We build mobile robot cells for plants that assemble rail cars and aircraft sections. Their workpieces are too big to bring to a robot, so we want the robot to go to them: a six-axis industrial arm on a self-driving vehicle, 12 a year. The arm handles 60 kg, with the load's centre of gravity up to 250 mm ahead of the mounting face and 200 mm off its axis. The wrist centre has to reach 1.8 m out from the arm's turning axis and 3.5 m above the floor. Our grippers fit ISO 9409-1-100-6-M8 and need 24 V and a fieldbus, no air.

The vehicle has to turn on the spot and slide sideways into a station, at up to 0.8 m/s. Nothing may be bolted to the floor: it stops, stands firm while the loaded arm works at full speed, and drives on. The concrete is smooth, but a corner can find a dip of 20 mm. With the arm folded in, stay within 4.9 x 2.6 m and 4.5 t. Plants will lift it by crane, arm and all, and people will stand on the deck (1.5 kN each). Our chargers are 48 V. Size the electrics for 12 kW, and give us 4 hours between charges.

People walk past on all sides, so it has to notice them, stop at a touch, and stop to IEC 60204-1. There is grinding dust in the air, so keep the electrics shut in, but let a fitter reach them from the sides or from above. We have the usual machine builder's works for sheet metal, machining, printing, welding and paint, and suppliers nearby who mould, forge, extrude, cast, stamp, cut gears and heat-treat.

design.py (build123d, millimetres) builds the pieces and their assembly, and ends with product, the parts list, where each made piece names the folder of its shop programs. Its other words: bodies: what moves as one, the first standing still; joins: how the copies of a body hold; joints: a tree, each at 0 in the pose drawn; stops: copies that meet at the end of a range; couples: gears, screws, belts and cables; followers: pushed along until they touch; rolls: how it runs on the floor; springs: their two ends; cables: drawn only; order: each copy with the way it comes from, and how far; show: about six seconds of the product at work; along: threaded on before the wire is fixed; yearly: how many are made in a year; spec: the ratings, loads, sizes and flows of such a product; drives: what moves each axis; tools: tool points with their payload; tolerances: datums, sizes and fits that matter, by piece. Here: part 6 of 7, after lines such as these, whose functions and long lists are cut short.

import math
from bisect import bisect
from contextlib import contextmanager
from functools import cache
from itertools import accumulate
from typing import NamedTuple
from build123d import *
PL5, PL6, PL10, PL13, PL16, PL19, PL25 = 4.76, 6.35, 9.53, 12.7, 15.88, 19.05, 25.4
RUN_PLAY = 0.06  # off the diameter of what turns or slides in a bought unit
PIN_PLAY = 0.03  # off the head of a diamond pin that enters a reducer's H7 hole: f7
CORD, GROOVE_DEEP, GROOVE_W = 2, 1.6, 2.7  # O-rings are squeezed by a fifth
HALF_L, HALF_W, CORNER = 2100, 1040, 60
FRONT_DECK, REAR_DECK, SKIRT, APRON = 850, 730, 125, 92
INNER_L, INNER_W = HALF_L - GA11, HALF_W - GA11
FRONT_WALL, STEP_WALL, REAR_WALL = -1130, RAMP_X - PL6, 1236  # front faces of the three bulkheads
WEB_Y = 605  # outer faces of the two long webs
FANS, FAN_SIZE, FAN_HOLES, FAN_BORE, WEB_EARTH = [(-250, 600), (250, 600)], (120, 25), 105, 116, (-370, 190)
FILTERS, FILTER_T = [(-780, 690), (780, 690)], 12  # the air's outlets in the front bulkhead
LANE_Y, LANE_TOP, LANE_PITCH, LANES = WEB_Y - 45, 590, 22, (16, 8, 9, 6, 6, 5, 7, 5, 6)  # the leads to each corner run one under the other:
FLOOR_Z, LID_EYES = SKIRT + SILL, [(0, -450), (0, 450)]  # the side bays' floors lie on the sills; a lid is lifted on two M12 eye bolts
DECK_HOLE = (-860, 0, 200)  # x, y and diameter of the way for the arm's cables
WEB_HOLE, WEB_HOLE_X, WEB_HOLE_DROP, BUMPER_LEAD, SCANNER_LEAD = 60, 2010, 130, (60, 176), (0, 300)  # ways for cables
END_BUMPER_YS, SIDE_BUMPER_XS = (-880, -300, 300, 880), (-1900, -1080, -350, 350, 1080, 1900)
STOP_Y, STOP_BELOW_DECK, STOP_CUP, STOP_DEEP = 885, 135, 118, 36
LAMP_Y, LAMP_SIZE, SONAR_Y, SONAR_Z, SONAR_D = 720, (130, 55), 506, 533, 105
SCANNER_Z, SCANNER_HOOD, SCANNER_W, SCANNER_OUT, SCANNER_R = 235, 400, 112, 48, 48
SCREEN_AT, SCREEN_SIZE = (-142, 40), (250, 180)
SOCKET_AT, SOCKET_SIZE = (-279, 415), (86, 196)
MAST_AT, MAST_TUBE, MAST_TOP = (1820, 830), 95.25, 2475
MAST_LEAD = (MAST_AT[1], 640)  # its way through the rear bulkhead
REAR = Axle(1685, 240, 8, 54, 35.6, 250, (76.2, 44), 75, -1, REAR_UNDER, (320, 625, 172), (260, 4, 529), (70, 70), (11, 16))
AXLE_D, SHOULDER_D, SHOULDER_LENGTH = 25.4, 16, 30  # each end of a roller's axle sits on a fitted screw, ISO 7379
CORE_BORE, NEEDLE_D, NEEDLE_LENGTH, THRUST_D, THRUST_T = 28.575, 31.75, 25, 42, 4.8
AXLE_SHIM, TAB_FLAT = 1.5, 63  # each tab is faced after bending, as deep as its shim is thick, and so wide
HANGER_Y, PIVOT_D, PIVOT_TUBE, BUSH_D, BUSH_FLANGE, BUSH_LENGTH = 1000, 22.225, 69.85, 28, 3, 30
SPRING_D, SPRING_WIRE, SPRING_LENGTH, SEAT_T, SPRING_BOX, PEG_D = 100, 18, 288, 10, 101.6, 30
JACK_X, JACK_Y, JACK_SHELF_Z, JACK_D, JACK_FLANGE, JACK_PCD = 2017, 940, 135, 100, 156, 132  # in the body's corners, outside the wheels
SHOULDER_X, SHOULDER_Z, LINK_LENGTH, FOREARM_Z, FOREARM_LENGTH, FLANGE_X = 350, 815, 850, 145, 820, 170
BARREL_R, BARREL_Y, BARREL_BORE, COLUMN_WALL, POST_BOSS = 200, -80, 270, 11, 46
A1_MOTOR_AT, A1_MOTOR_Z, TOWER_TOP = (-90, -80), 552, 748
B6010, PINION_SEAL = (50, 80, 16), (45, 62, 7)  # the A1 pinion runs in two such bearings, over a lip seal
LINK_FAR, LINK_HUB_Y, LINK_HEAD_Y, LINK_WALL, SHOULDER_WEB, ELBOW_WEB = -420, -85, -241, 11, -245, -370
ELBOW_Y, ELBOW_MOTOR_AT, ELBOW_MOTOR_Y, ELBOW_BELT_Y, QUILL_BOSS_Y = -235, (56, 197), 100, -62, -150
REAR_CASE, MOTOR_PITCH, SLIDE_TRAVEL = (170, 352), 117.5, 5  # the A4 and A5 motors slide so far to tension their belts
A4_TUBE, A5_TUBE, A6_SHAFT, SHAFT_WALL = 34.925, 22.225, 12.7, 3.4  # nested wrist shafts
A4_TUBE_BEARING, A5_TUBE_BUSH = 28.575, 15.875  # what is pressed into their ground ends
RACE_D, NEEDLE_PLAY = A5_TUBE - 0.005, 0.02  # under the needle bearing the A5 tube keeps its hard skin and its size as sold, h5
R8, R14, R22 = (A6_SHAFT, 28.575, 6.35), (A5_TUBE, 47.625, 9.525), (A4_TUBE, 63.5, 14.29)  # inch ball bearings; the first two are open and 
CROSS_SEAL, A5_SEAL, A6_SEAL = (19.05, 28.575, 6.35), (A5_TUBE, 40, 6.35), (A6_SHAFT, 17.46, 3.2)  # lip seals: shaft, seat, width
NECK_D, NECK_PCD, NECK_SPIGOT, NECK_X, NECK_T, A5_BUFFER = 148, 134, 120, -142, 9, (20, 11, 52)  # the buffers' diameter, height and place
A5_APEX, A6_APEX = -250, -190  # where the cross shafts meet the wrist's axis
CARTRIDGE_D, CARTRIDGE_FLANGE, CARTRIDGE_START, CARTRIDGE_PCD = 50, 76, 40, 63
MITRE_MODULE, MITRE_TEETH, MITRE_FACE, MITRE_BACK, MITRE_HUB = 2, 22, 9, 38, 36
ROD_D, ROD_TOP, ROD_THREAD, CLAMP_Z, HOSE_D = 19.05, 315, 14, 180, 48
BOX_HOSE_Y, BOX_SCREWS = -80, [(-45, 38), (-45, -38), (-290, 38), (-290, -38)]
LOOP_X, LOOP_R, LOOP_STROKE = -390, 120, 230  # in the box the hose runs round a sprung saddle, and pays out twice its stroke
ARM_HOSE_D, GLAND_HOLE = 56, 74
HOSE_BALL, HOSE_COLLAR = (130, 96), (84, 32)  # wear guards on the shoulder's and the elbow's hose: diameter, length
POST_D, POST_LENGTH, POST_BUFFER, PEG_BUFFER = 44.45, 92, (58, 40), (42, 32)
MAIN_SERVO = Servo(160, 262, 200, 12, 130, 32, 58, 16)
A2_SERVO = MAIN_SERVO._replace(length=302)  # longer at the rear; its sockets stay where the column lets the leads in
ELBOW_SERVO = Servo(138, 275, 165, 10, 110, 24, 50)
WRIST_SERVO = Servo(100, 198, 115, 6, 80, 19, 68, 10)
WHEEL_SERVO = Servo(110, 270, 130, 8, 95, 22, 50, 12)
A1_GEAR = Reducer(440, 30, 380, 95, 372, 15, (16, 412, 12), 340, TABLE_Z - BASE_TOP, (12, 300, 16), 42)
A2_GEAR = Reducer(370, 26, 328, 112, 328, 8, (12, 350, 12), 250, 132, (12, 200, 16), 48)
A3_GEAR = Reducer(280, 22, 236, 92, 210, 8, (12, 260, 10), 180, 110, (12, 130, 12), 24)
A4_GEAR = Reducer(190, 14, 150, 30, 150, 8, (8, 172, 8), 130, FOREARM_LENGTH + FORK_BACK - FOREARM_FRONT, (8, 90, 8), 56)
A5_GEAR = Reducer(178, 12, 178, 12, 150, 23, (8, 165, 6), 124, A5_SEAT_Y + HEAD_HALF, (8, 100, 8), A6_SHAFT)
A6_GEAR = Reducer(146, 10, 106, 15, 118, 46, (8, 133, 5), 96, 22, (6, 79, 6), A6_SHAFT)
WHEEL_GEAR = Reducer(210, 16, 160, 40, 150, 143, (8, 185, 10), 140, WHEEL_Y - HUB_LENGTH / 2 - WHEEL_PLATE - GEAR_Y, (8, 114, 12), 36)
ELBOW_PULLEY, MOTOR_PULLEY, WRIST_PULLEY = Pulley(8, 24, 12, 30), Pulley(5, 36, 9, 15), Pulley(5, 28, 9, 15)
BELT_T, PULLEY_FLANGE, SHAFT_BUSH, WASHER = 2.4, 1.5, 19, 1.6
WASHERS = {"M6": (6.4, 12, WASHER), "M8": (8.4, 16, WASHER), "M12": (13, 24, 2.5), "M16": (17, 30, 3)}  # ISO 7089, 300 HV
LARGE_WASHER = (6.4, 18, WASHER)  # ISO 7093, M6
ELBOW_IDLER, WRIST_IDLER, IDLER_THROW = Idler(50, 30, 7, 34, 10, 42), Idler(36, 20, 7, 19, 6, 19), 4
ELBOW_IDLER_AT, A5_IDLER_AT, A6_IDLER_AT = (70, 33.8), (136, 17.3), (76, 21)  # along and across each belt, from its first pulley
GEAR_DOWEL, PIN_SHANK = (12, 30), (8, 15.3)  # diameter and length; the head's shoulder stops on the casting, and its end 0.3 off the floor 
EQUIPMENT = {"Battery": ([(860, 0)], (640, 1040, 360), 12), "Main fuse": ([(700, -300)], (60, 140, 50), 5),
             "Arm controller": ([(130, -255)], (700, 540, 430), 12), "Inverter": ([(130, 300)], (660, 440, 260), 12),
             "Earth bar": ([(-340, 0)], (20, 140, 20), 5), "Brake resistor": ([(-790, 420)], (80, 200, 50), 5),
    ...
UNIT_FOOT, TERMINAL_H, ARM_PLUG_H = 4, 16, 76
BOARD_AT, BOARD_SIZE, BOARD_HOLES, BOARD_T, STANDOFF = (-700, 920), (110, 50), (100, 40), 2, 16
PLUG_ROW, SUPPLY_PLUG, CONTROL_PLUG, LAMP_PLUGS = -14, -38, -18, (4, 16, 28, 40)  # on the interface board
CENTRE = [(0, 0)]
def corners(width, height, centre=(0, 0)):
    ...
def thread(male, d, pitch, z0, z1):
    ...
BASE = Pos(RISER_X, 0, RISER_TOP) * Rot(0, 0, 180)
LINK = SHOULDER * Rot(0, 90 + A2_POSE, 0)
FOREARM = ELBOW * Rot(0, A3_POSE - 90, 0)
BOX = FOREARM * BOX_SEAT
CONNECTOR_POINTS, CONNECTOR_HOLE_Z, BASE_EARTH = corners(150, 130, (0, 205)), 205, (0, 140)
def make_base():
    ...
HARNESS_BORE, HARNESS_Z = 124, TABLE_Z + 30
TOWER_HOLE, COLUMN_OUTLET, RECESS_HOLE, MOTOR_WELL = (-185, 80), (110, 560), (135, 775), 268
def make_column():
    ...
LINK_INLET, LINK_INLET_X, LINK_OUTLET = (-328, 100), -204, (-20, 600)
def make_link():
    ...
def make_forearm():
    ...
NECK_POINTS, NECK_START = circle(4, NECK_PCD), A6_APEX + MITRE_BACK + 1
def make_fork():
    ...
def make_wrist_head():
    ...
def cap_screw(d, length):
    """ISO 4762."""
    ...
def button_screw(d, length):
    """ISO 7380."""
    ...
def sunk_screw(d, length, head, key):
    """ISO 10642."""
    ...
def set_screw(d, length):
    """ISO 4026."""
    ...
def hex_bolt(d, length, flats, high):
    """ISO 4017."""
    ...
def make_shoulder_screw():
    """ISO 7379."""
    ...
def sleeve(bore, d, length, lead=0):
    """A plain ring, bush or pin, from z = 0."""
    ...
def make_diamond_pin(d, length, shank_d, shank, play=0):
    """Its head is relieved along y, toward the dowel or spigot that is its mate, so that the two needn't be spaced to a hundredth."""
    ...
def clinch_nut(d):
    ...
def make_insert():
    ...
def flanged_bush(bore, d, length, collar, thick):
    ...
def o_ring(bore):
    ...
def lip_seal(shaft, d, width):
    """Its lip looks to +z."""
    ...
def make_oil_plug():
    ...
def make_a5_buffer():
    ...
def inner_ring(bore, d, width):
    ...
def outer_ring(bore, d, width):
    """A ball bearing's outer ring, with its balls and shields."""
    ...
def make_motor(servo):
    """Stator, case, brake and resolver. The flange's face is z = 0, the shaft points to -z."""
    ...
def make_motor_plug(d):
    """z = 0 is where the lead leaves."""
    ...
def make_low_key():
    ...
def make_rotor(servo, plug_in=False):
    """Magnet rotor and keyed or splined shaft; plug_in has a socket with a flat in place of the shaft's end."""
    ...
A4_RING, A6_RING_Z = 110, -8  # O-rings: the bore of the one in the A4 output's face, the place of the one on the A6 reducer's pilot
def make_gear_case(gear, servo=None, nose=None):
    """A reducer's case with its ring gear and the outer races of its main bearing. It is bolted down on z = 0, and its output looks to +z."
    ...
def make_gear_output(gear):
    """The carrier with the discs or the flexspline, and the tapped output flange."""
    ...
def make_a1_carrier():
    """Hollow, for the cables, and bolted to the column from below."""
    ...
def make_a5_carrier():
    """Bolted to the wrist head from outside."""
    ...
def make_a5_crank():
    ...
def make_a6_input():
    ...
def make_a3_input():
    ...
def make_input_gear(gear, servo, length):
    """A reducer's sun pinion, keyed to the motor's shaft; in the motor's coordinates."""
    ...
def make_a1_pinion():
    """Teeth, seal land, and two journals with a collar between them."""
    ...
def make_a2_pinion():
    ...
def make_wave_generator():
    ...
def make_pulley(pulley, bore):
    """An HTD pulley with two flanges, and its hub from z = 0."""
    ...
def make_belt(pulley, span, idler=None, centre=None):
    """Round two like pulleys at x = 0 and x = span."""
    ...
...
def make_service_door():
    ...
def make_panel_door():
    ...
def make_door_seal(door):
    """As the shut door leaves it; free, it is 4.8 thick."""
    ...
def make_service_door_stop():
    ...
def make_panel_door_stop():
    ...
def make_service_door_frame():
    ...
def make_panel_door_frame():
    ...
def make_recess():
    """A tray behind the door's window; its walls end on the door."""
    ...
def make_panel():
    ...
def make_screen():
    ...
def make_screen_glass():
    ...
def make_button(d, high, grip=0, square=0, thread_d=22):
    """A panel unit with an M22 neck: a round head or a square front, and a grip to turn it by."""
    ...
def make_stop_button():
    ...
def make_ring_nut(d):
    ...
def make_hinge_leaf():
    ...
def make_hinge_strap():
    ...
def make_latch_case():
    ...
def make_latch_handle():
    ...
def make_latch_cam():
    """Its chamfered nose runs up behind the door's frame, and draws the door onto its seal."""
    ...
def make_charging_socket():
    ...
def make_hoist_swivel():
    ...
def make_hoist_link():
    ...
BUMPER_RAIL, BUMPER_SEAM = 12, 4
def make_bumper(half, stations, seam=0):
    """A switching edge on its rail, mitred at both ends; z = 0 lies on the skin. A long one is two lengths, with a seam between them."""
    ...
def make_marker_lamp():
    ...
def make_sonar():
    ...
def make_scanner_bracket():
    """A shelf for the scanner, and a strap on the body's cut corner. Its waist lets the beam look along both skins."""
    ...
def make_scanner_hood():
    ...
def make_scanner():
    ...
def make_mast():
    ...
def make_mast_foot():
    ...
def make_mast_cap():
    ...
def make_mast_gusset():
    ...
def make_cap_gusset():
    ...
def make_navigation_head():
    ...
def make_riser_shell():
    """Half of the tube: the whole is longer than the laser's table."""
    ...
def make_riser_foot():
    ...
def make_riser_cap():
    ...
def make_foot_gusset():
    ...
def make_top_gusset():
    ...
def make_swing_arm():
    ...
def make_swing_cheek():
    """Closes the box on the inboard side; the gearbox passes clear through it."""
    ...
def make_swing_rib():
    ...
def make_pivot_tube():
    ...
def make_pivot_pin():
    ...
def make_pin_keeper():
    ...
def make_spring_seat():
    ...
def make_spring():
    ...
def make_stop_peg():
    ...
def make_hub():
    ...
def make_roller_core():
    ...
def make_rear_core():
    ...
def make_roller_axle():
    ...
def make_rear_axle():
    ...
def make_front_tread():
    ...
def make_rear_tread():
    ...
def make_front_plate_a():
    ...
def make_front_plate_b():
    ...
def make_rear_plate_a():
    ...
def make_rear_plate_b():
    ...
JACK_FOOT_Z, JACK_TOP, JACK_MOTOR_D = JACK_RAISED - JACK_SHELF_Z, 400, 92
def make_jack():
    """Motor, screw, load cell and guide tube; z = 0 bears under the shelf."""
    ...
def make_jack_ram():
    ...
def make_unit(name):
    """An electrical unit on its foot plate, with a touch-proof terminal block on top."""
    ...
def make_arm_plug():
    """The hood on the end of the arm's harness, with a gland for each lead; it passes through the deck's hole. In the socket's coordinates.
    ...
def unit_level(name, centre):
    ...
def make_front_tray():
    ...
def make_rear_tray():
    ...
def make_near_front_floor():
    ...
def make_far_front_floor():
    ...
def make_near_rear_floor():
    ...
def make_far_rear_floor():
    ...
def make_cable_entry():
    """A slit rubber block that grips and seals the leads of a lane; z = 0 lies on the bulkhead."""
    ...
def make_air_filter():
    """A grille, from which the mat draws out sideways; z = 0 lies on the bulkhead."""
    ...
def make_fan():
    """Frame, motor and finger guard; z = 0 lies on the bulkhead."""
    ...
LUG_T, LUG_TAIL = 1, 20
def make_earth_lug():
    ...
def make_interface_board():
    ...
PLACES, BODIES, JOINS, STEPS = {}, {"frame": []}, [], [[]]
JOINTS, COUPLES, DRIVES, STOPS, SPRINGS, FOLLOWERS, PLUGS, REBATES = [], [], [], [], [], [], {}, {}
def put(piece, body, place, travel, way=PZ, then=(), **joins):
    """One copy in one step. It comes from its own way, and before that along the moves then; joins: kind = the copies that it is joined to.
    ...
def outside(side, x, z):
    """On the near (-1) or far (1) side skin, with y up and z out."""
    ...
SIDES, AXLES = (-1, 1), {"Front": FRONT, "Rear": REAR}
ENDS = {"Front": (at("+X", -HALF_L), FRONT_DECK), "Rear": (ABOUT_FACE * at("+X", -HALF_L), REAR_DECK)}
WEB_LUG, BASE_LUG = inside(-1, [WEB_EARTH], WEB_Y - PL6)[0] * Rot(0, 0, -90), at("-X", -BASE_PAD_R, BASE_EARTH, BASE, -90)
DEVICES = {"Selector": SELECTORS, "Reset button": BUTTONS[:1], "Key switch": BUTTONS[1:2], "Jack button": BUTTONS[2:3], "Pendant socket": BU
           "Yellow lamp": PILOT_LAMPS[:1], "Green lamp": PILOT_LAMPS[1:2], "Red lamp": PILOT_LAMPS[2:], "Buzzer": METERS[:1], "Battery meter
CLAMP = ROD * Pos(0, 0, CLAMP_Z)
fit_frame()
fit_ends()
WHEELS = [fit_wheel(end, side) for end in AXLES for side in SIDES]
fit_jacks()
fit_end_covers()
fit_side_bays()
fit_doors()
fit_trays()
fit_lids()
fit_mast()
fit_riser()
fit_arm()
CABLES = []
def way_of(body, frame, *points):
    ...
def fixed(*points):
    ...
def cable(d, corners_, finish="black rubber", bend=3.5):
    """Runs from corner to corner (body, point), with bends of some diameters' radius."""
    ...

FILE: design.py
def terminal(unit, level, y=0, k=0):
    """From a unit's terminal block up to a level."""
    centres, size, _ = EQUIPMENT[unit]
    x, y = centres[k][0], centres[k][1] + y
    return fixed((x, y, unit_level(unit, centres[k]) + size[2] + TERMINAL_H), (x, y, level))


def lead(d, level, a, b, finish="black rubber"):
    """Between two terminals (unit, place on its block, number of the copy): along the vehicle, then across it."""
    start, end = terminal(a[0], level, *a[1:]), terminal(b[0], level, *b[1:])
    step = end[1][1] - start[1][1]
    corner = fixed((end[1][1].X, start[1][1].Y, level)) if min(abs(step.X), abs(step.Y)) > 7 * d else []
    cable(d, start + corner + end[::-1], finish)

def board_plug(level, x):
    return fixed(*((BOARD_AT[0] + x, BOARD_AT[1] + PLUG_ROW, z) for z in (FLOOR_Z + STANDOFF + BOARD_T + 9, level)))


def plug(rotor, k, out):
    """The last stretch into a motor's power (0) or feedback (1) plug."""
    body, place, plugs = PLUGS[rotor]
    x, y, z = plugs[k]
    return way_of(body, place, (x + out, y, z), (x, y, z))


def to_panel(d, start, k, point, deep=44):
    """Along the near side bay to the back of a device, with slack at the door's hinges."""
    y, level = start[1][1].Y, start[1][1].Z
    cable(d, start + fixed((150, y, level), (300, 14 * k - 810, level), (585, 14 * k - 810, level))
          + way_of("panel door", PANEL, (310, point[1], -110 - 6 * k), (*point, -110 - 6 * k), (*point, -deep)))


def lane(start, side, k, out):
    """From a unit behind a service door, along the web and through the front (out = -1) or rear cable entry."""
    level = LANE_TOP - k * LANE_PITCH
    start = start(level)
    return start + fixed(*((x, side * LANE_Y, level) for x in (start[1][1].X, REAR_WALL + 90 if out > 0 else FRONT_WALL - 90)))


def wire_supply():
    lead(18, 640, ("Battery", -300), ("Main fuse", 30))
    for start, y in ((terminal("Main fuse", 640, -40), -40), (terminal("Battery", 615, -390), 40)):
        end = terminal("Isolator", 440 - y, y)
        cable(18, start + fixed((end[0][1].X, -440, start[1][1].Z)) + end[::-1])
    for d, level, a, b in ((18, 380, ("Isolator", -20), ("Contactor", -25, 0)), (18, 370, ("Contactor", 25, 0), ("Contactor", 25, 1)),
                           (18, 370, ("Contactor", -25, 1), ("Fuse box", -15)), (18, 420, ("Isolator", 20), ("Fuse box", 30)),
                           (16, 445, ("Isolator", 0), ("Fuse box", 10)), (16, 650, ("Inverter", -160), ("Arm controller", 180)),
                           (9, 430, ("Wheel driver", -60, 3), ("Brake resistor", 0)), (9, 410, ("Converter", -70), ("Branch fuses", 50))):
        lead(d, level, a, b)
    for k in range(2):  # plus and minus, over the arm's controller
        level = 575 - 20 * k
        cable(18, terminal("Fuse box", level, 60 + 20 * k) + fixed((0, -600, level), (0, -480, level + 65), (0, 200, level + 65)) + terminal("Inverter", level + 65, 120 - 40 * k)[::-1])
    for k, driver in enumerate([*(("Wheel driver", n) for n in range(4)), ("Jack driver", 0)]):
        lead(16 if k < 4 else 9, 470 + 20 * k, ("Fuse box", 16 * k - 78), (driver[0], 58, driver[1]))
        lead(6, 410, ("Vehicle controller", 10 * k - 20), (driver[0], 38, driver[1]))
        lead(6, 420, ("Safety relay", 6 * k + 20), (driver[0], 26, driver[1]))
    lead(6, 340, ("Branch fuses", -50), ("Safety relay", -44))
    lead(6, 320, ("Branch fuses", -40), ("Vehicle controller", -70))
    to_arm_controller(terminal("Branch fuses", 560, -30), 0)
    cable(6, terminal("Branch fuses", 400, -20) + fixed((-880, BOARD_AT[1] + PLUG_ROW, 400)) + board_plug(400, SUPPLY_PLUG)[::-1])
    cable(6, terminal("Vehicle controller", 400, 80) + fixed((-590, BOARD_AT[1] + PLUG_ROW, 400)) + board_plug(400, CONTROL_PLUG)[::-1])
    cable(22, way_of("frame", outside(-1, *SOCKET_AT), (0, 0, -70), (0, 0, -275)) + terminal("Fuse box", SOCKET_AT[1], -40)[::-1])
    for k, (unit, y) in enumerate((("Fuse box", -60), ("Converter", 60))):
        to_panel(7, terminal(unit, 600, y), k, (METERS[2][0], METERS[2][1] + 8 * k - 4))
    for side, (y, z) in zip(SIDES, FANS):
        start = lane(lambda level: terminal("Branch fuses", level, 10 + 6 * side), side, len(LANES), 1)[:-1]
        x = REAR_WALL - FILTER_T - FAN_SIZE[1] / 2
        cable(5, start + fixed((x - 20, side * LANE_Y, start[-1][1].Z), *((x, y + side * out, z) for out in (140, FAN_SIZE[0] / 2))))


def to_arm_controller(start, k):
    """From the near front bay, through the first window of the long web."""
    _, y, level = start[1][1]
    cable(6, start + fixed((10 * k - 120, y, level), (10 * k - 120, -590, level), (10 * k - 120, 10 * k - 455, 620)) + terminal("Arm controller", 620, 10 * k - 200)[::-1])


def wire_safety():
    for k in range(2):
        lead(6, 310 + 10 * k, ("Safety relay", 8 + 6 * k), ("Contactor", 0, k))
    lead(6, 350, ("Safety relay", 0), ("Vehicle controller", -50))
    lead(6, 335, ("Speed monitor", -41), ("Safety relay", -41))
    for k in range(4):  # the encoders' signals go on to the drivers
        lead(6, 440 + 7 * k, ("Speed monitor", 7 * k + 23), ("Wheel driver", -20, k))
    to_arm_controller(terminal("Safety relay", 570, -6), 1)
    to_arm_controller(terminal("Vehicle controller", 580, -40), 2)
    for k, piece in enumerate(("Reset button", "Key switch")):
        to_panel(6, terminal("Safety relay", 610, -12 - 6 * k), 2 + k, DEVICES[piece][0])
    (u, v), = DEVICES["Pendant socket"]
    cable(9, terminal("Arm controller", 630, -160) + fixed((560, -415, 630), (560, -590, 570), (585, -740, 570))
          + way_of("panel door", PANEL, (310, v, -150), (u, v, -150), (u, v, -44)))


def wire_battery():
    """The protection board's data leads, and the charging socket's pilot."""
    socket = outside(-1, *SOCKET_AT)
    data = way_of("frame", socket, (0, 40, -70), (0, 40, -200), (0, 130, -200))
    for k, start in enumerate((terminal("Vehicle controller", 535, -60), data)):
        x, y, level = 10 * k - 70, 12 * k - 230, start[-1][1].Z
        cable(6, start + fixed((x, start[-1][1].Y, level), (x, -640, level), (x, -585, 575), (x, -480, 598), (x, y, 598)) + terminal("Battery", 598, y)[::-1])
    cable(6, way_of("frame", socket, (0, -40, -70), (0, -40, -100)) + terminal("Safety relay", SOCKET_AT[1] - 40, -20)[::-1])
    (u, v), = DEVICES["Battery meter"]
    cable(6, terminal("Battery", 560, -408) + fixed((540, -408, 560), (540, -590, 545), (565, -740, 545)) + way_of("panel door", PANEL, (290, v, -160), (u, v, -160), (u, v, -44)))


def into_socket(k):
    (x, y), (w, _, h) = EQUIPMENT["Arm socket"][0][0], EQUIPMENT["Arm socket"][1]
    return fixed(*((x + w / 2 + out, y + 32 * (k - 2), SKIRT + PL6 + h / 2) for out in (140, 0)))


def up_riser(k):
    """From the arm's plug through the deck."""
    (x, y), (_, _, h) = EQUIPMENT["Arm socket"][0][0], EQUIPMENT["Arm socket"][1]
    level = 720 - 22 * k
    return fixed(*((x, y + 32 * (k - 2), z) for z in (SKIRT + PL6 + h + ARM_PLUG_H, level)), *((DECK_HOLE[0], 26 * (k - 2), z) for z in (level, 1000)))


def wire_earth():
    for unit, level, y, to in (("Inverter", 440, 45, -120), ("Arm controller", 600, -15, 140), ("Battery", 610, 15, 40)):
        lead(7, level, ("Earth bar", y), (unit, to), EARTH)
    cable(7, terminal("Earth bar", 280, -45) + way_of("frame", WEB_LUG, (90, 0, 40), (LUG_TAIL + 20, 0, 4.5), (LUG_TAIL, 0, 4.5)), EARTH)
    cable(7, terminal("Earth bar", 280, -30) + fixed((-380, -200, 280), (-500, -200, 280)) + into_socket(4), EARTH)
    cable(7, up_riser(4)
          + way_of("frame", BASE, (-250, 0, 120), (-270, 0, CONNECTOR_HOLE_Z - 10), (-400, 0, CONNECTOR_HOLE_Z - 10), (-400, 0, 150)) + way_of("frame", BASE_LUG, (LUG_TAIL, 0, 4.5)), EARTH, 3)


def wire_end(end, side):
    axle, (_, deck), name = AXLES[end], ENDS[end], f"{end.lower()} {'left' if side < 0 else 'right'}"
    out, high, level = -axle.inward, axle.deck - WEB_HOLE_DROP, deck - STOP_BELOW_DECK
    corner = out + 1 + (side > 0)

    def run(k, unit, y, rest, number=0):
        start = (lambda z: terminal(unit, z, y, number)) if unit else (lambda z: board_plug(z, y))
        cable(LANES[k], lane(start, side, k, out) + rest)

    def through_web(k):
        x, z = [*CENTRE, *corners(22, 22)][k]
        return fixed((out * 1900, side * (400 + 10 * k), high + z), *((out * (WEB_HOLE_X + x), side * (WEB_Y + y), high + z) for y in (-65, 60)))

    def to_jack(below):
        return fixed(*((out * JACK_X, side * (JACK_Y - y), JACK_SHELF_Z + JACK_TOP - below) for y in (160, JACK_MOTOR_D / 2)))

    run(0, "Wheel driver", 0, plug(f"{name} rotor", 0, 130), corner)
    run(1, "Speed monitor", 9 * corner - 32, plug(f"{name} rotor", 1, 110))
    run(2, "Jack driver", 12 * corner - 50, through_web(1) + to_jack(70))
    run(8, "Speed monitor", 6 * corner + 1, through_web(2) + to_jack(40))
    run(3, "Vehicle controller", 34 + 8 * corner, fixed(*((out * x, side * y, deck - FRONT_DECK + SONAR_Z) for x, y in ((1900, 400), (2042, 400), (2042, SONAR_Y), (HALF_L - 44, SONAR_Y)))))
    run(4, "Safety relay", 6 * corner - 38, through_web(4) + fixed((out * 1985, side * STOP_Y, level), (out * (HALF_L + STOP_FLOOR - 44), side * STOP_Y, level)))
    run(5, None, LAMP_PLUGS[corner], through_web(3) + fixed((out * 2050, side * LAMP_Y, level), (out * (HALF_L - 10), side * LAMP_Y, level)))
    if side == out:
        run(6, "Safety relay", 3 * out, through_web(0) + fixed(*((out * (INNER_L - 14), side * y, 420) for y in (780, 962)))
            + way_of("frame", ENDS[end][0] * ON_CORNER, (0, 390, -29), (*SCANNER_LEAD, -29), (*SCANNER_LEAD, SCANNER_OUT - 40)))
        run(7, "Safety relay", 17 * out, fixed((out * 1500, side * 90, 460), (out * 2030, side * 90, 400)) + way_of("frame", ENDS[end][0], (*BUMPER_LEAD, 60), (*BUMPER_LEAD, 0)))
    if axle is REAR:
        start = terminal("Safety relay", 430, 26 * side)
        across_bay = fixed((start[0][1].X, 860, 430)) if side > 0 else []
        cable(5, start + across_bay + fixed((-380, side * 880, 430), (-380, side * 880, 220), *((BUMPER_LEAD[0], side * y, BUMPER_LEAD[1]) for y in (900, HALF_W))))


def wire_mast_and_panel():
    start = terminal("Vehicle controller", 570, 70)
    cable(8, start + fixed((start[0][1].X, MAST_AT[1], 570), (REAR_WALL - 200, *MAST_LEAD), (MAST_AT[0], *MAST_LEAD), (*MAST_AT, MAST_TOP)))
    to_panel(12, terminal("Vehicle controller", 620, -80), 4, SCREEN_AT, 40)
    wired = ("Reset button", "Key switch", "Pendant socket", "Battery meter", "Main switch")
    for k, (u, v) in enumerate(point for piece, points in DEVICES.items() if piece not in wired for point in points):
        x, y = SCREEN_AT[0] + 12 * k - 80, SCREEN_AT[1] + 40
        cable(5, way_of("panel door", PANEL, (x, y, -40), (x, y, -72), (u, v, -72), (u, v, -44)))


def wire_arm():
    """All goes up the riser and through the hollow A1 reducer; two hoses take the wrist's trunks round A2 and A3."""
    for k, d in enumerate((14, 14, 20, 8)):
        start, end = terminal("Arm controller", 650, 32 * k - 130), into_socket(k)
        cable(d, start + fixed((*tuple(end[0][1])[:2], 650)) + end)

    def from_resolver_box(y):
        return way_of("frame", BASE, (CONNECTOR_X + 14, y, 250), (-390, y, 250), (-370, y, CONNECTOR_HOLE_Z), (-270, y, CONNECTOR_HOLE_Z))

    def hollow(k):
        """The resolver leads hang in a loop down the riser, to twist as freely as the others."""
        x, y = HARNESS[k][1]
        start = from_resolver_box(9 * (k - 3)) + way_of("frame", BASE, (-200, y, -350), (x, y, -350)) if k % 2 else up_riser(k // 2) + way_of("frame", BASE, (x, y, -200))
        return start + way_of("column", BASE, (x, y, HARNESS_Z - 20), (x, y, HARNESS_Z + 50))

    cable(8, up_riser(3) + way_of("frame", BASE, (-220, 0, 100)) + from_resolver_box(0)[::-1])
    for k in range(2):
        x, y = TOWER_HOLE[0] + 18 * k, TOWER_HOLE[1] + 14 * k
        cable(HARNESS[k][0], hollow(k) + way_of("column", BASE, (-30, 100, 510), (x, y + 20, 600), (x, y, TOWER_TOP + 40)) + plug("A1 rotor", k, 60))
        y, z = RECESS_HOLE[0] + 6, RECESS_HOLE[1] + 16 * k - 4
        cable(HARNESS[2 + k][0], hollow(2 + k) + way_of("column", BASE, (60, 110, 560), (90, y, z), (178, y, z)) + plug("A2 rotor", 1 - k, 28))
    shoulder = way_of("column", BASE, (COLUMN_OUTLET[0], BARREL_Y + 10, COLUMN_OUTLET[1]), (COLUMN_OUTLET[0], -540, COLUMN_OUTLET[1]), (-190, -540, 560), (-190, -290, 620), (-190, -295, 850)) \
        + way_of("link", LINK, (-360, -322, 70), (-270, *LINK_INLET), (LINK_INLET_X + 14, *LINK_INLET))
    elbow = way_of("link", LINK, (LINK_OUTLET[0], LINK_FAR + 14, LINK_OUTLET[1]), (LINK_OUTLET[0], -560, LINK_OUTLET[1]), (-70, -570, LINK_LENGTH)) \
        + way_of("forearm", FOREARM, (0, -610, 210), (318, -490, 210), (318, -241, 203)) + way_of("forearm", FOREARM * HOLDER_EYE, (0, 0, -22))
    junction = way_of("forearm", FOREARM * HOLDER_EYE, (0, 0, -60)) + way_of("forearm", BOX * JUNCTION, (200, 0, -56), (JUNCTION_SIZE[0] / 2, 0, -56))
    for k in (4, 5):
        cable(HARNESS[k][0], hollow(k) + way_of("column", BASE, (COLUMN_OUTLET[0], 60, COLUMN_OUTLET[1])) + shoulder
              + way_of("link", LINK, (-132, LINK_INLET[0], 108), (-50, LINK_INLET[0], 270), (LINK_OUTLET[0], -320, LINK_OUTLET[1])) + elbow + junction, bend=160 / HARNESS[k][0])
    for way, guard, k in ((shoulder, "Hose ball", 8), (elbow, "Hose collar", 5)):
        cable(ARM_HOSE_D, way, HOSE, 3)
        body, point, along = CABLES[-1]["through"][k]
        put(guard, body, Location(Plane(point, z_dir=along)), 20)
    for n, rotor in enumerate(("A4 rotor", "A6 rotor", "A5 rotor", "A3 rotor")):
        for k, d in enumerate((9, 6)):
            x, y, z = -470 + 10 * n, BOX_INLET[1] + 10 * n - 12, -12 - 10 * k
            cable(d, way_of("forearm", BOX, (BOX_INLET[0] - JUNCTION_SIZE[0] / 2, y, z), (x - 20, y, z), (x, 120, z)) + plug(rotor, k, 40))
    anchor, mouth = GUIDE_Y + LOOP_R, LOOP_X + LOOP_STROKE + 30
    loop = way_of("forearm", BOX, (mouth, anchor, BOX_HOSE_Z)) + way_of("hose saddle", BOX, *((LOOP_X - LOOP_R, y, BOX_HOSE_Z) for y in (anchor, BOX_HOSE_Y))) \
        + way_of("forearm", BOX, (-60, BOX_HOSE_Y, BOX_HOSE_Z), (40, BOX_HOSE_Y, BOX_HOSE_Z)) + way_of("forearm", FOREARM, (430, -55, 392)) + way_of("flange", CLAMP, (-280, 0, -4))
    cable(HOSE_D, loop + way_of("flange", CLAMP, (HOSE_END, 0, 0)), HOSE, 14)
    for k, socket in enumerate(TOOL_SOCKETS):
        x, y = BOX_INLET[0], BOX_INLET[1] + 7 * k - 3.5
        cable(6, way_of("forearm", BOX, (x, y, -4), (x, y, 94), (-70, y, 94), (-70, anchor, 94 - 8 * k), (-90, anchor, BOX_HOSE_Z)) + loop
              + way_of("flange", CLAMP, (HOSE_END - 12, *(0.6 * v for v in socket)), (CLAMP_X[1] - 10, *socket)), bend=20)


HOSE, EARTH = "#484848 plastic", "#b4c820 plastic"
wire_supply()
wire_safety()
wire_battery()
wire_earth()
for end in AXLES:
    for side in SIDES:
        wire_end(end, side)
wire_mast_and_panel()
wire_arm()


def copies(name, piece):
    return [place * piece for place in PLACES[name]]


if __name__ == "__main__":
    assembly = Compound(children=[
        *copies("Front bulkhead", make_front_bulkhead()),  # Front bulkhead
        *copies("Step bulkhead", make_step_bulkhead()),  # Step bulkhead
        *copies("Rear bulkhead", make_rear_bulkhead()),  # Rear bulkhead
        *copies("Short web", make_short_web()),  # Short web
        *copies("Long web", make_long_web()),  # Long web
        *copies("Front web", make_front_web()),  # Front web
        *copies("Rear web", make_rear_web()),  # Rear web
        *copies("Front hanger", make_front_hanger()),  # Front hanger
        *copies("Rear hanger", make_rear_hanger()),  # Rear hanger
        *copies("Joist", make_joist()),  # Joist
        *copies("Short rail", make_short_rail()),  # Short rail
        *copies("Long rail", make_long_rail()),  # Long rail
        *copies("Lid rail", make_lid_rail()),  # Lid rail
        *copies("Tray bar", make_tray_bar()),  # Tray bar
        *copies("Short sill", make_short_sill()),  # Short sill
        *copies("Long sill", make_long_sill()),  # Long sill
        *copies("Near front floor", make_near_front_floor()),  # Near front floor
        *copies("Far front floor", make_far_front_floor()),  # Far front floor
        *copies("Near rear floor", make_near_rear_floor()),  # Near rear floor
        *copies("Far rear floor", make_far_rear_floor()),  # Far rear floor
        *copies("Jack shelf", make_jack_shelf()),  # Jack shelf
        *copies("Spring box", make_spring_box()),  # Spring box
        *copies("Spring seat", make_spring_seat()),  # Spring seat
        *copies("Hoist block", make_hoist_block()),  # Hoist block
        *copies("Nose deck", make_nose_deck()),  # Nose deck
        *copies("Riser deck", make_riser_deck()),  # Riser deck
        *copies("Deck lid", make_deck_lid()),  # Deck lid
        *copies("Rear deck", make_rear_deck()),  # Rear deck
        *copies("Mast pad", make_mast_pad()),  # Mast pad
        *copies("Front side skin", make_front_side_skin()),  # Front side skin
        *copies("Near rear skin", make_near_rear_skin()),  # Near rear skin
        *copies("Far rear skin", make_far_rear_skin()),  # Far rear skin
        *copies("Front skin", make_front_skin()),  # Front skin
        *copies("Rear skin", make_rear_skin()),  # Rear skin
        *copies("Toe rail", make_toe_rail()),  # Toe rail
        *copies("Corner plate", make_corner_plate()),  # Corner plate
        *copies("Service door stop", make_service_door_stop()),  # Service door stop
        *copies("Panel door stop", make_panel_door_stop()),  # Panel door stop
        *copies("Service door frame", make_service_door_frame()),  # Service door frame
        *copies("Panel door frame", make_panel_door_frame()),  # Panel door frame
        *copies("Service door seal", make_door_seal(DOORS[0])),  # Service door seal
        *copies("Panel door seal", make_door_seal(DOORS[1])),  # Panel door seal
        *copies("Ramp", make_ramp()),  # Ramp
        *copies("Front cover", make_front_cover()),  # Front cover
        *copies("Rear cover", make_rear_cover()),  # Rear cover
        *copies("Front apron", make_front_apron()),  # Front apron
        *copies("Rear apron", make_rear_apron()),  # Rear apron
        *copies("Motor cover", make_motor_cover()),  # Motor cover
        *copies("Jack cover", make_jack_cover()),  # Jack cover
        *copies("Scanner bracket", make_scanner_bracket()),  # Scanner bracket
        *copies("Scanner hood", make_scanner_hood()),  # Scanner hood
        *copies("Service door", make_service_door()),  # Service door
        *copies("Panel door", make_panel_door()),  # Panel door
        *copies("Recess", make_recess()),  # Recess
        *copies("Stop cup", make_stop_cup()),  # Stop cup
        *copies("Panel", make_panel()),  # Panel
        *copies("Stop button", make_stop_button()),  # Stop button
        *copies("Marker lamp", make_marker_lamp()),  # Marker lamp
        *copies("Sonar head", make_sonar()),  # Sonar head
        *copies("Ring nut M22", make_ring_nut(22)),  # Ring nut M22
        *copies("Ring nut M30", make_ring_nut(30)),  # Ring nut M30
        *copies("Safety scanner", make_scanner()),  # Safety scanner
        *copies("End bumper", make_bumper(HALF_W, END_BUMPER_YS)),  # End bumper
        *copies("Side bumper", make_bumper(HALF_L, SIDE_BUMPER_XS, BUMPER_SEAM)),  # Side bumper
        *copies("Hoist swivel", make_hoist_swivel()),  # Hoist swivel
        *copies("Hoist link", make_hoist_link()),  # Hoist link
        *copies("Jack", make_jack()),  # Jack
        *copies("Jack ram", make_jack_ram()),  # Jack ram
        *copies("Charging socket", make_charging_socket()),  # Charging socket
        *copies("Hinge leaf", make_hinge_leaf()),  # Hinge leaf
        *copies("Hinge strap", make_hinge_strap()),  # Hinge strap
        *copies("Latch case", make_latch_case()),  # Latch case
        *copies("Latch handle", make_latch_handle()),  # Latch handle
        *copies("Latch cam", make_latch_cam()),  # Latch cam
        *copies("Screen", make_screen()),  # Screen
        *copies("Screen glass", make_screen_glass()),  # Screen glass
        *copies("Selector", make_button(34, 10, 14)),  # Selector
        *copies("Reset button", make_button(40, 22)),  # Reset button
        *copies("Key switch", make_button(40, 22)),  # Key switch
        *copies("Jack button", make_button(32, 12)),  # Jack button
        *copies("Pendant socket", make_button(32, 12)),  # Pendant socket
        *copies("Yellow lamp", make_button(38, 20)),  # Yellow lamp
        *copies("Green lamp", make_button(38, 20)),  # Green lamp
        *copies("Red lamp", make_button(38, 20)),  # Red lamp
        *copies("Buzzer", make_button(44, 14, 0, 64)),  # Buzzer
        *copies("Battery meter", make_button(70, 12, 0, 92)),  # Battery meter
        *copies("Main switch", make_button(46, 16, 14, 92)),  # Main switch
        *copies("Swing arm", make_swing_arm()),  # Swing arm
        *copies("Swing rib", make_swing_rib()),  # Swing rib
        *copies("Swing cheek", make_swing_cheek()),  # Swing cheek
        *copies("Pivot tube", make_pivot_tube()),  # Pivot tube
        *copies("Pivot pin", make_pivot_pin()),  # Pivot pin
        *copies("Pin keeper", make_pin_keeper()),  # Pin keeper
        *copies("Stop peg", make_stop_peg()),  # Stop peg
        *copies("Spring", make_spring()),  # Spring
        *copies("Hub", make_hub()),  # Hub
        *copies("Front plate A", make_front_plate_a()),  # Front plate A
        *copies("Front plate B", make_front_plate_b()),  # Front plate B
        *copies("Rear plate A", make_rear_plate_a()),  # Rear plate A
        *copies("Rear plate B", make_rear_plate_b()),  # Rear plate B
        *copies("Roller core", make_roller_core()),  # Roller core
        *copies("Roller axle", make_roller_axle()),  # Roller axle
        *copies("Rear core", make_rear_core()),  # Rear core
        *copies("Rear axle", make_rear_axle()),  # Rear axle
        *copies("Front tread", make_front_tread()),  # Front tread
        *copies("Rear tread", make_rear_tread()),  # Rear tread
        *copies("Roller bearing", flanged_bush(AXLE_D + RUN_PLAY, NEEDLE_D, NEEDLE_LENGTH, THRUST_D, THRUST_T)),  # Roller bearing
        *copies("Axle shim", sleeve(SHOULDER_D + 0.2, THRUST_D, AXLE_SHIM)),  # Axle shim
        *copies("Pivot bush", flanged_bush(PIVOT_D + RUN_PLAY, BUSH_D, BUSH_LENGTH, 40, BUSH_FLANGE)),  # Pivot bush
        *copies("Wheel gearbox", make_gear_case(WHEEL_GEAR, WHEEL_SERVO)),  # Wheel gearbox
        *copies("Wheel gearbox output", make_gear_output(WHEEL_GEAR)),  # Wheel gearbox output
        *copies("Wheel sun gear", make_input_gear(WHEEL_GEAR, WHEEL_SERVO, WHEEL_GEAR.sunk + WHEEL_GEAR.face - 8.1)),  # Wheel sun gear
        *copies("Wheel motor", make_motor(WHEEL_SERVO)),  # Wheel motor
        *copies("Wheel rotor", make_rotor(WHEEL_SERVO)),  # Wheel rotor
        *copies("Front tray", make_front_tray()),  # Front tray
        *copies("Rear tray", make_rear_tray()),  # Rear tray
        *copies("Interface board", make_interface_board()),  # Interface board
        *copies("Battery", make_unit("Battery")),  # Battery
        *copies("Arm controller", make_unit("Arm controller")),  # Arm controller
        *copies("Inverter", make_unit("Inverter")),  # Inverter
        *copies("Wheel driver", make_unit("Wheel driver")),  # Wheel driver
        *copies("Jack driver", make_unit("Jack driver")),  # Jack driver
        *copies("Converter", make_unit("Converter")),  # Converter
        *copies("Vehicle controller", make_unit("Vehicle controller")),  # Vehicle controller
        *copies("Safety relay", make_unit("Safety relay")),  # Safety relay
        *copies("Speed monitor", make_unit("Speed monitor")),  # Speed monitor
        *copies("Contactor", make_unit("Contactor")),  # Contactor
        *copies("Main fuse", make_unit("Main fuse")),  # Main fuse
        *copies("Fuse box", make_unit("Fuse box")),  # Fuse box
        *copies("Arm socket", make_unit("Arm socket")),  # Arm socket
        *copies("Arm plug", make_arm_plug()),  # Arm plug
        *copies("Branch fuses", make_unit("Branch fuses")),  # Branch fuses
        *copies("Isolator", make_unit("Isolator")),  # Isolator
        *copies("Earth bar", make_unit("Earth bar")),  # Earth bar
        *copies("Brake resistor", make_unit("Brake resistor")),  # Brake resistor
        *copies("Fan", make_fan()),  # Fan
        *copies("Air filter", make_air_filter()),  # Air filter
        *copies("Earth lug", make_earth_lug()),  # Earth lug
        *copies("Standoff", sleeve(3, 4.2, STANDOFF)),  # Standoff
        *copies("Mast foot", make_mast_foot()),  # Mast foot
        *copies("Mast", make_mast()),  # Mast
        *copies("Mast cap", make_mast_cap()),  # Mast cap
        *copies("Mast gusset", make_mast_gusset()),  # Mast gusset
        *copies("Cap gusset", make_cap_gusset()),  # Cap gusset
        *copies("Navigation head", make_navigation_head()),  # Navigation head
        *copies("Riser foot", make_riser_foot()),  # Riser foot
        *copies("Riser shell", make_riser_shell()),  # Riser shell
        *copies("Riser cap", make_riser_cap()),  # Riser cap
        *copies("Foot gusset", make_foot_gusset()),  # Foot gusset
        *copies("Top gusset", make_top_gusset()),  # Top gusset
        *copies("Base", make_base()),  # Base
        *copies("Column", make_column()),  # Column
        *copies("Link", make_link()),  # Link
        *copies("Forearm", make_forearm()),  # Forearm
        *copies("Fork", make_fork()),  # Fork
        *copies("Wrist head", make_wrist_head()),  # Wrist head
        *copies("Drum cover", make_drum_cover()),  # Drum cover
        *copies("Connector box", make_connector_box()),  # Connector box
        *copies("Resolver box", make_resolver_box()),  # Resolver box
        *copies("Shoulder cap", make_shoulder_cap()),  # Shoulder cap
        *copies("Elbow cap", make_elbow_cap()),  # Elbow cap
        *copies("Belt cap", make_belt_cap()),  # Belt cap
        *copies("Stop post", make_stop_post()),  # Stop post
        *copies("Stop ring", make_stop_ring()),  # Stop ring
        *copies("Ring keeper", make_ring_keeper()),  # Ring keeper
        *copies("Slide ring", make_slide_ring()),  # Slide ring
        *copies("Neck plate", make_neck_plate()),  # Neck plate
        *copies("Wrist cover", make_wrist_cover()),  # Wrist cover
        *copies("Motor plate", make_motor_plate()),  # Motor plate
        *copies("Motor slide", make_motor_slide()),  # Motor slide
        *copies("Quill", make_quill()),  # Quill
        *copies("Cross shaft", make_cross_shaft()),  # Cross shaft
        *copies("Thrust spacer", make_thrust_spacer()),  # Thrust spacer

        *copies("Steady bush", make_steady_bush()),  # Steady bush
        *copies("Quill key", make_quill_key()),  # Quill key
        *copies("Low key", make_low_key()),  # Low key
        *copies("Cartridge", make_cartridge()),  # Cartridge
        *copies("A4 tube", make_a4_tube()),  # A4 tube
        *copies("A5 tube", make_a5_tube()),  # A5 tube
        *copies("A6 shaft", make_a6_shaft()),  # A6 shaft
        *copies("Tool flange", make_tool_flange()),  # Tool flange
        *copies("Tool adapter", make_tool_adapter()),  # Tool adapter
        *copies("Hose ring", make_hose_ring()),  # Hose ring
        *copies("Hose rod", make_hose_rod()),  # Hose rod
        *copies("Hose clamp", make_hose_clamp()),  # Hose clamp
        *copies("Hose holder", make_hose_holder()),  # Hose holder
        *copies("Box floor", make_box_floor()),  # Box floor
        *copies("Box lid", make_box_lid()),  # Box lid
        *copies("Hose saddle", make_hose_saddle()),  # Hose saddle
        *copies("Guide rod", make_guide_rod()),  # Guide rod
        *copies("Hose spring", make_hose_spring()),  # Hose spring
        *copies("Rod support", make_rod_support()),  # Rod support
        *copies("Hose anchor", make_hose_anchor()),  # Hose anchor
        *copies("Junction box", make_junction_box()),  # Junction box
        *copies("Tool socket", make_tool_socket()),  # Tool socket
        *copies("Main motor", make_motor(MAIN_SERVO)),  # Main motor
        *copies("Main rotor", make_rotor(MAIN_SERVO)),  # Main rotor
        *copies("A2 motor", make_motor(A2_SERVO)),  # A2 motor
        *copies("A2 rotor", make_rotor(A2_SERVO)),  # A2 rotor
        *copies("Elbow motor", make_motor(ELBOW_SERVO)),  # Elbow motor
        *copies("Elbow rotor", make_rotor(ELBOW_SERVO)),  # Elbow rotor
        *copies("Wrist motor", make_motor(WRIST_SERVO)),  # Wrist motor
        *copies("Wrist rotor", make_rotor(WRIST_SERVO)),  # Wrist rotor
        *copies("A6 motor", make_motor(WRIST_SERVO)),  # A6 motor
        *copies("A6 rotor", make_rotor(WRIST_SERVO, plug_in=True)),  # A6 rotor
        *copies("Motor plug", make_motor_plug(23)),  # Motor plug
        *copies("Traction plug", make_motor_plug(40)),  # Traction plug
        *copies("A1 reducer", make_gear_case(A1_GEAR)),  # A1 reducer
        *copies("A1 output", make_a1_carrier()),  # A1 output
        *copies("A1 input gear", make_a1_pinion()),  # A1 input gear
        *copies("A2 reducer", make_gear_case(A2_GEAR, MAIN_SERVO)),  # A2 reducer
        *copies("A2 output", make_gear_output(A2_GEAR)),  # A2 output
        *copies("A2 input gear", make_a2_pinion()),  # A2 input gear
        *copies("A3 reducer", make_gear_case(A3_GEAR, nose=(90, 125))),  # A3 reducer
        *copies("A3 output", make_gear_output(A3_GEAR)),  # A3 output
        *copies("A3 input shaft", make_a3_input()),  # A3 input shaft
        *copies("A4 reducer", make_gear_case(A4_GEAR)),  # A4 reducer
        *copies("A4 output", make_gear_output(A4_GEAR)),  # A4 output
        *copies("A4 wave generator", make_wave_generator()),  # A4 wave generator
        *copies("A5 reducer", make_gear_case(A5_GEAR)),  # A5 reducer
        *copies("A5 output", make_a5_carrier()),  # A5 output
        *copies("A5 crank", make_a5_crank()),  # A5 crank
        *copies("A6 reducer", make_gear_case(A6_GEAR, nose=(50, 86))),  # A6 reducer
        *copies("A6 output", make_gear_output(A6_GEAR)),  # A6 output
        *copies("A6 wave generator", make_a6_input()),  # A6 wave generator
        *copies("Elbow pulley", make_pulley(ELBOW_PULLEY, A3_GEAR.input)),  # Elbow pulley
        *copies("Motor pulley", make_pulley(MOTOR_PULLEY, WRIST_SERVO.shaft)),  # Motor pulley
        *copies("A4 pulley", make_pulley(MOTOR_PULLEY, A4_TUBE)),  # A4 pulley
        *copies("A5 pulley", make_pulley(MOTOR_PULLEY, A5_TUBE)),  # A5 pulley
        *copies("Wrist pulley", make_pulley(WRIST_PULLEY, A6_SHAFT)),  # Wrist pulley
        *copies("Elbow belt", make_belt(ELBOW_PULLEY, math.hypot(*ELBOW_MOTOR_AT), ELBOW_IDLER, ELBOW_IDLER_AT)),  # Elbow belt
        *copies("Motor belt", make_belt(MOTOR_PULLEY, MOTOR_PITCH)),  # Motor belt
        *copies("A5 wrist belt", make_belt(WRIST_PULLEY, -A5_APEX, WRIST_IDLER, A5_IDLER_AT)),  # A5 wrist belt
        *copies("A6 wrist belt", make_belt(WRIST_PULLEY, -A6_APEX, WRIST_IDLER, A6_IDLER_AT)),  # A6 wrist belt
        *copies("Elbow idler hub", make_idler_hub(ELBOW_IDLER)),  # Elbow idler hub
        *copies("Elbow idler roller", make_idler_roller(ELBOW_IDLER)),  # Elbow idler roller
        *copies("Wrist idler hub", make_idler_hub(WRIST_IDLER)),  # Wrist idler hub
        *copies("Wrist idler roller", make_idler_roller(WRIST_IDLER)),  # Wrist idler roller
        *copies("Mitre gear", make_mitre_gear(A6_SHAFT)),  # Mitre gear
        *copies("Hollow mitre gear", make_mitre_gear(A5_TUBE)),  # Hollow mitre gear
        *copies("Bearing 6002 outer ring", outer_ring(15, 32, 9)),  # Bearing 6002 outer ring
        *copies("Bearing 6002 inner ring", inner_ring(15, 32, 9)),  # Bearing 6002 inner ring
        *copies("Bearing 6004 outer ring", outer_ring(20, 42, 12)),  # Bearing 6004 outer ring
        *copies("Bearing 6004 inner ring", inner_ring(20, 42, 12)),  # Bearing 6004 inner ring
        *copies("Bearing 6010 outer ring", outer_ring(*B6010)),  # Bearing 6010 outer ring
        *copies("Bearing 6010 inner ring", inner_ring(*B6010)),  # Bearing 6010 inner ring
        *copies("Bearing R8 outer ring", outer_ring(*R8)),  # Bearing R8 outer ring
        *copies("Bearing R8 inner ring", inner_ring(*R8)),  # Bearing R8 inner ring
        *copies("Bearing R14 outer ring", outer_ring(*R14)),  # Bearing R14 outer ring
        *copies("Bearing R14 inner ring", inner_ring(*R14)),  # Bearing R14 inner ring
        *copies("Bearing R22 outer ring", outer_ring(*R22)),  # Bearing R22 outer ring
        *copies("Bearing R22 inner ring", inner_ring(*R22)),  # Bearing R22 inner ring
        *copies("Needle bearing", sleeve(A5_TUBE + NEEDLE_PLAY, A4_TUBE_BEARING, SHAFT_BUSH)),  # Needle bearing
        *copies("Shaft bush", sleeve(A6_SHAFT + RUN_PLAY, A5_TUBE_BUSH, SHAFT_BUSH)),  # Shaft bush
        *copies("Circlip", make_circlip()),  # Circlip
        *copies("Gear shim", sleeve(A6_SHAFT + 0.1, 17.5, NECK_START - A6_APEX - MITRE_BACK)),  # Gear shim
        *copies("Thrust shim", sleeve(*CROSS_SHIM, CARTRIDGE_START - MITRE_BACK)),  # Thrust shim
        *copies("Pulley shim", sleeve(*CROSS_SHIM, WRIST_PULLEY_Y - CARTRIDGE_END)),  # Pulley shim
        *copies("Cross shaft seal", lip_seal(*CROSS_SEAL)),  # Cross shaft seal
        *copies("Pinion seal", lip_seal(*PINION_SEAL)),  # Pinion seal
        *copies("A5 tube seal", lip_seal(*A5_SEAL)),  # A5 tube seal
        *copies("A6 shaft seal", lip_seal(*A6_SEAL)),  # A6 shaft seal
        *copies("O-ring 46x2", o_ring(CARTRIDGE_D - 2 * CORD)),  # O-ring 46x2
        *copies("O-ring 110x2", o_ring(A4_RING)),  # O-ring 110x2
        *copies("O-ring 114x2", o_ring(A6_GEAR.pilot - 2 * CORD)),  # O-ring 114x2
        *copies("O-ring 116x2", o_ring(NECK_SPIGOT - 2 * CORD)),  # O-ring 116x2
        *copies("Oil plug", make_oil_plug()),  # Oil plug
        *copies("Button screw M4x6", button_screw(4, 6)),  # Button screw M4x6
        *copies("Button screw M4x8", button_screw(4, 8)),  # Button screw M4x8
        *copies("Button screw M5x10", button_screw(5, 10)),  # Button screw M5x10
        *copies("Button screw M5x12", button_screw(5, 12)),  # Button screw M5x12
        *copies("Button screw M6x8", button_screw(6, 8)),  # Button screw M6x8
        *copies("Button screw M6x10", button_screw(6, 10)),  # Button screw M6x10
        *copies("Button screw M6x12", button_screw(6, 12)),  # Button screw M6x12
        *copies("Cap screw M3x8", cap_screw(3, 8)),  # Cap screw M3x8
        *copies("Cap screw M4x10", cap_screw(4, 10)),  # Cap screw M4x10
        *copies("Cap screw M4x12", cap_screw(4, 12)),  # Cap screw M4x12
        *copies("Cap screw M4x25", cap_screw(4, 25)),  # Cap screw M4x25
        *copies("Cap screw M5x10", cap_screw(5, 10)),  # Cap screw M5x10
        *copies("Cap screw M5x16", cap_screw(5, 16)),  # Cap screw M5x16
        *copies("Cap screw M5x20", cap_screw(5, 20)),  # Cap screw M5x20
        *copies("Cap screw M6x12", cap_screw(6, 12)),  # Cap screw M6x12
        *copies("Cap screw M6x16", cap_screw(6, 16)),  # Cap screw M6x16
        *copies("Cap screw M6x20", cap_screw(6, 20)),  # Cap screw M6x20
        *copies("Cap screw M6x25", cap_screw(6, 25)),  # Cap screw M6x25
        *copies("Cap screw M6x30", cap_screw(6, 30)),  # Cap screw M6x30
        *copies("Cap screw M6x50", cap_screw(6, 50)),  # Cap screw M6x50
        *copies("Cap screw M8x12", cap_screw(8, 12)),  # Cap screw M8x12
        *copies("Cap screw M8x16", cap_screw(8, 16)),  # Cap screw M8x16
        *copies("Cap screw M8x25", cap_screw(8, 25)),  # Cap screw M8x25
        *copies("Cap screw M8x30", cap_screw(8, 30)),  # Cap screw M8x30
        *copies("Cap screw M8x35", cap_screw(8, 35)),  # Cap screw M8x35
        *copies("Cap screw M8x55", cap_screw(8, 55)),  # Cap screw M8x55
        *copies("Cap screw M10x30", cap_screw(10, 30)),  # Cap screw M10x30
        *copies("Cap screw M10x35", cap_screw(10, 35)),  # Cap screw M10x35
        *copies("Cap screw M10x40", cap_screw(10, 40)),  # Cap screw M10x40
        *copies("Cap screw M12x20", cap_screw(12, 20)),  # Cap screw M12x20
        *copies("Cap screw M12x25", cap_screw(12, 25)),  # Cap screw M12x25
        *copies("Cap screw M12x35", cap_screw(12, 35)),  # Cap screw M12x35
        *copies("Cap screw M12x45", cap_screw(12, 45)),  # Cap screw M12x45
        *copies("Cap screw M12x55", cap_screw(12, 55)),  # Cap screw M12x55
        *copies("Cap screw M16x60", cap_screw(16, 60)),  # Cap screw M16x60
        *copies("Cap screw M16x80", cap_screw(16, 80)),  # Cap screw M16x80
        *copies("Cap screw M16x90", cap_screw(16, 90)),  # Cap screw M16x90
        *copies("Cap screw M16x150", cap_screw(16, 150)),  # Cap screw M16x150
        *copies("Cap screw M20x100", cap_screw(20, 100)),  # Cap screw M20x100
        *copies("Set screw M5x8", set_screw(5, 8)),  # Set screw M5x8
        *copies("Set screw M6x10", set_screw(6, 10)),  # Set screw M6x10
        *copies("Set screw M8x8", set_screw(8, 8)),  # Set screw M8x8
        *copies("Set screw M10x10", set_screw(10, 10)),  # Set screw M10x10
        *copies("Set screw M12x16", set_screw(12, 16)),  # Set screw M12x16
        *copies("Hexagon bolt M20x50", hex_bolt(20, 50, 30, 12.5)),  # Hexagon bolt M20x50
        *copies("Hexagon bolt M10x60", hex_bolt(10, 60, 16, 6.4)),  # Hexagon bolt M10x60
        *copies("Hexagon bolt M12x320", hex_bolt(12, 320, 18, 7.5)),  # Hexagon bolt M12x320
        *copies("Shoulder screw", make_shoulder_screw()),  # Shoulder screw
        *copies("Countersunk screw M16x35", sunk_screw(16, 35, 33.6, 10)),  # Countersunk screw M16x35
        *copies("Countersunk screw M6x12", sunk_screw(6, 12, 13.44, 4)),  # Countersunk screw M6x12
        *copies("Clinch nut M4", clinch_nut(4)),  # Clinch nut M4
        *copies("Clinch nut M5", clinch_nut(5)),  # Clinch nut M5
        *copies("Clinch nut M6", clinch_nut(6)),  # Clinch nut M6
        *copies("Weld nut M12", make_plate(corners(19, 19), 9.5, [(12, CENTRE)])),  # Weld nut M12
        *copies("Diamond pin", make_diamond_pin(16, 40, 16, 20)),  # Diamond pin
        *copies("Diamond pin 12x30", make_diamond_pin(*GEAR_DOWEL, *PIN_SHANK, PIN_PLAY)),  # Diamond pin 12x30
        *copies("Dowel 8x32", sleeve(0, 8, 32, 0.8)),  # Dowel 8x32
        *copies("Dowel 6x20", sleeve(0, 6, 20, 0.6)),  # Dowel 6x20
        *copies("Dowel 16x40", sleeve(0, 16, 40, 1.6)),  # Dowel 16x40
        *copies("Washer M6", sleeve(*WASHERS["M6"])),  # Washer M6
        *copies("Washer M8", sleeve(*WASHERS["M8"])),  # Washer M8
        *copies("Washer M12", sleeve(*WASHERS["M12"])),  # Washer M12
        *copies("Washer M16", sleeve(*WASHERS["M16"])),  # Washer M16
        *copies("Large washer M6", sleeve(*LARGE_WASHER)),  # Large washer M6
        *copies("Grommet", flanged_bush(8, 14, 8, 19, 2)),  # Grommet
        *copies("Hose grommet", flanged_bush(HOSE_D + 1, HOSE_D + 10, 8, HOSE_D + 18, 3)),  # Hose grommet
        *copies("Box grommet", flanged_bush(BOX_WAY - 8, BOX_WAY, 5, BOX_WAY + 8, 2)),  # Box grommet
        *copies("Web grommet", flanged_bush(WEB_HOLE - 12, WEB_HOLE, 14, WEB_HOLE + 10, 3)),  # Web grommet
        *copies("Mast grommet", flanged_bush(30, MAST_HOLE, 22, 50, 3)),  # Mast grommet
        *copies("Deck grommet", flanged_bush(DECK_HOLE[2] - 12, DECK_HOLE[2], 22, DECK_HOLE[2] + 12, 3)),  # Deck grommet
        *copies("Cable entry", make_cable_entry()),  # Cable entry
        *copies("Harness clamp", make_harness_clamp()),  # Harness clamp
        *copies("Hose gland", flanged_bush(ARM_HOSE_D, GLAND_HOLE, 14, GLAND_HOLE + 14, 10)),  # Hose gland
        *copies("Hose ball", make_hose_guard(*HOSE_BALL)),  # Hose ball
        *copies("Hose collar", make_hose_guard(*HOSE_COLLAR)),  # Hose collar
        *copies("Post buffer", sleeve(POST_D + 0.1, *POST_BUFFER)),  # Post buffer
        *copies("Peg buffer", sleeve(PEG_D + 0.1, *PEG_BUFFER)),  # Peg buffer
        *copies("A5 buffer", make_a5_buffer()),  # A5 buffer
        *copies("Insert M6", make_insert()),  # Insert M6
        *copies("Lock nut M6", hex_nut(6, 10, 5.2, 1.8)),  # Lock nut M6
    ])


# ================================================================ product
def made(folder, material, finish, **more):
    return {"folder": folder, "material": material, "finish": finish, **more}


def bought(name, finish, grams, **more):
    return {"bought": name, "finish": finish, "grams": grams, **more}


STEEL, STRONG, ALLOY, IRON, CAST = "mild steel S235", "structural steel S355", "aluminium 6061-T6", "ductile iron", "aluminium A356"
ORANGE, DARK, GREY, BLACK, WHITE, PALE = "#f87a14 paint", "#40403e paint", "#5a5a5a paint", "#161616 plastic", "#f0f4f0 plastic", "#ccd0e4 plastic"
M22_NECK = thread(True, 22, 1.5, 0, -16)
HOIST, HINGE, LATCH = "swivel hoist ring M24, 4 t", "door hinge 66 x 66 with a stop at 90 degrees", "quarter-turn latch with bar handle"
JACK, SCREEN = "electric cylinder with screw actuator 48 V 400 W, 20 kN, 130 stroke, with brake, two-channel load cell and limit switches", "touch panel 9 inch, 24 V 10 W"
WHEEL_GEARBOX, WHEEL_MOTOR = "planetary gearbox 80:1 with wheel bearings", "servo motor 48 V 2 kW 6.4 N m with brake and sine-cosine safety encoder"
ARM_CONNECTOR = "keyed heavy-duty connector 400 V 40 A with locking levers"
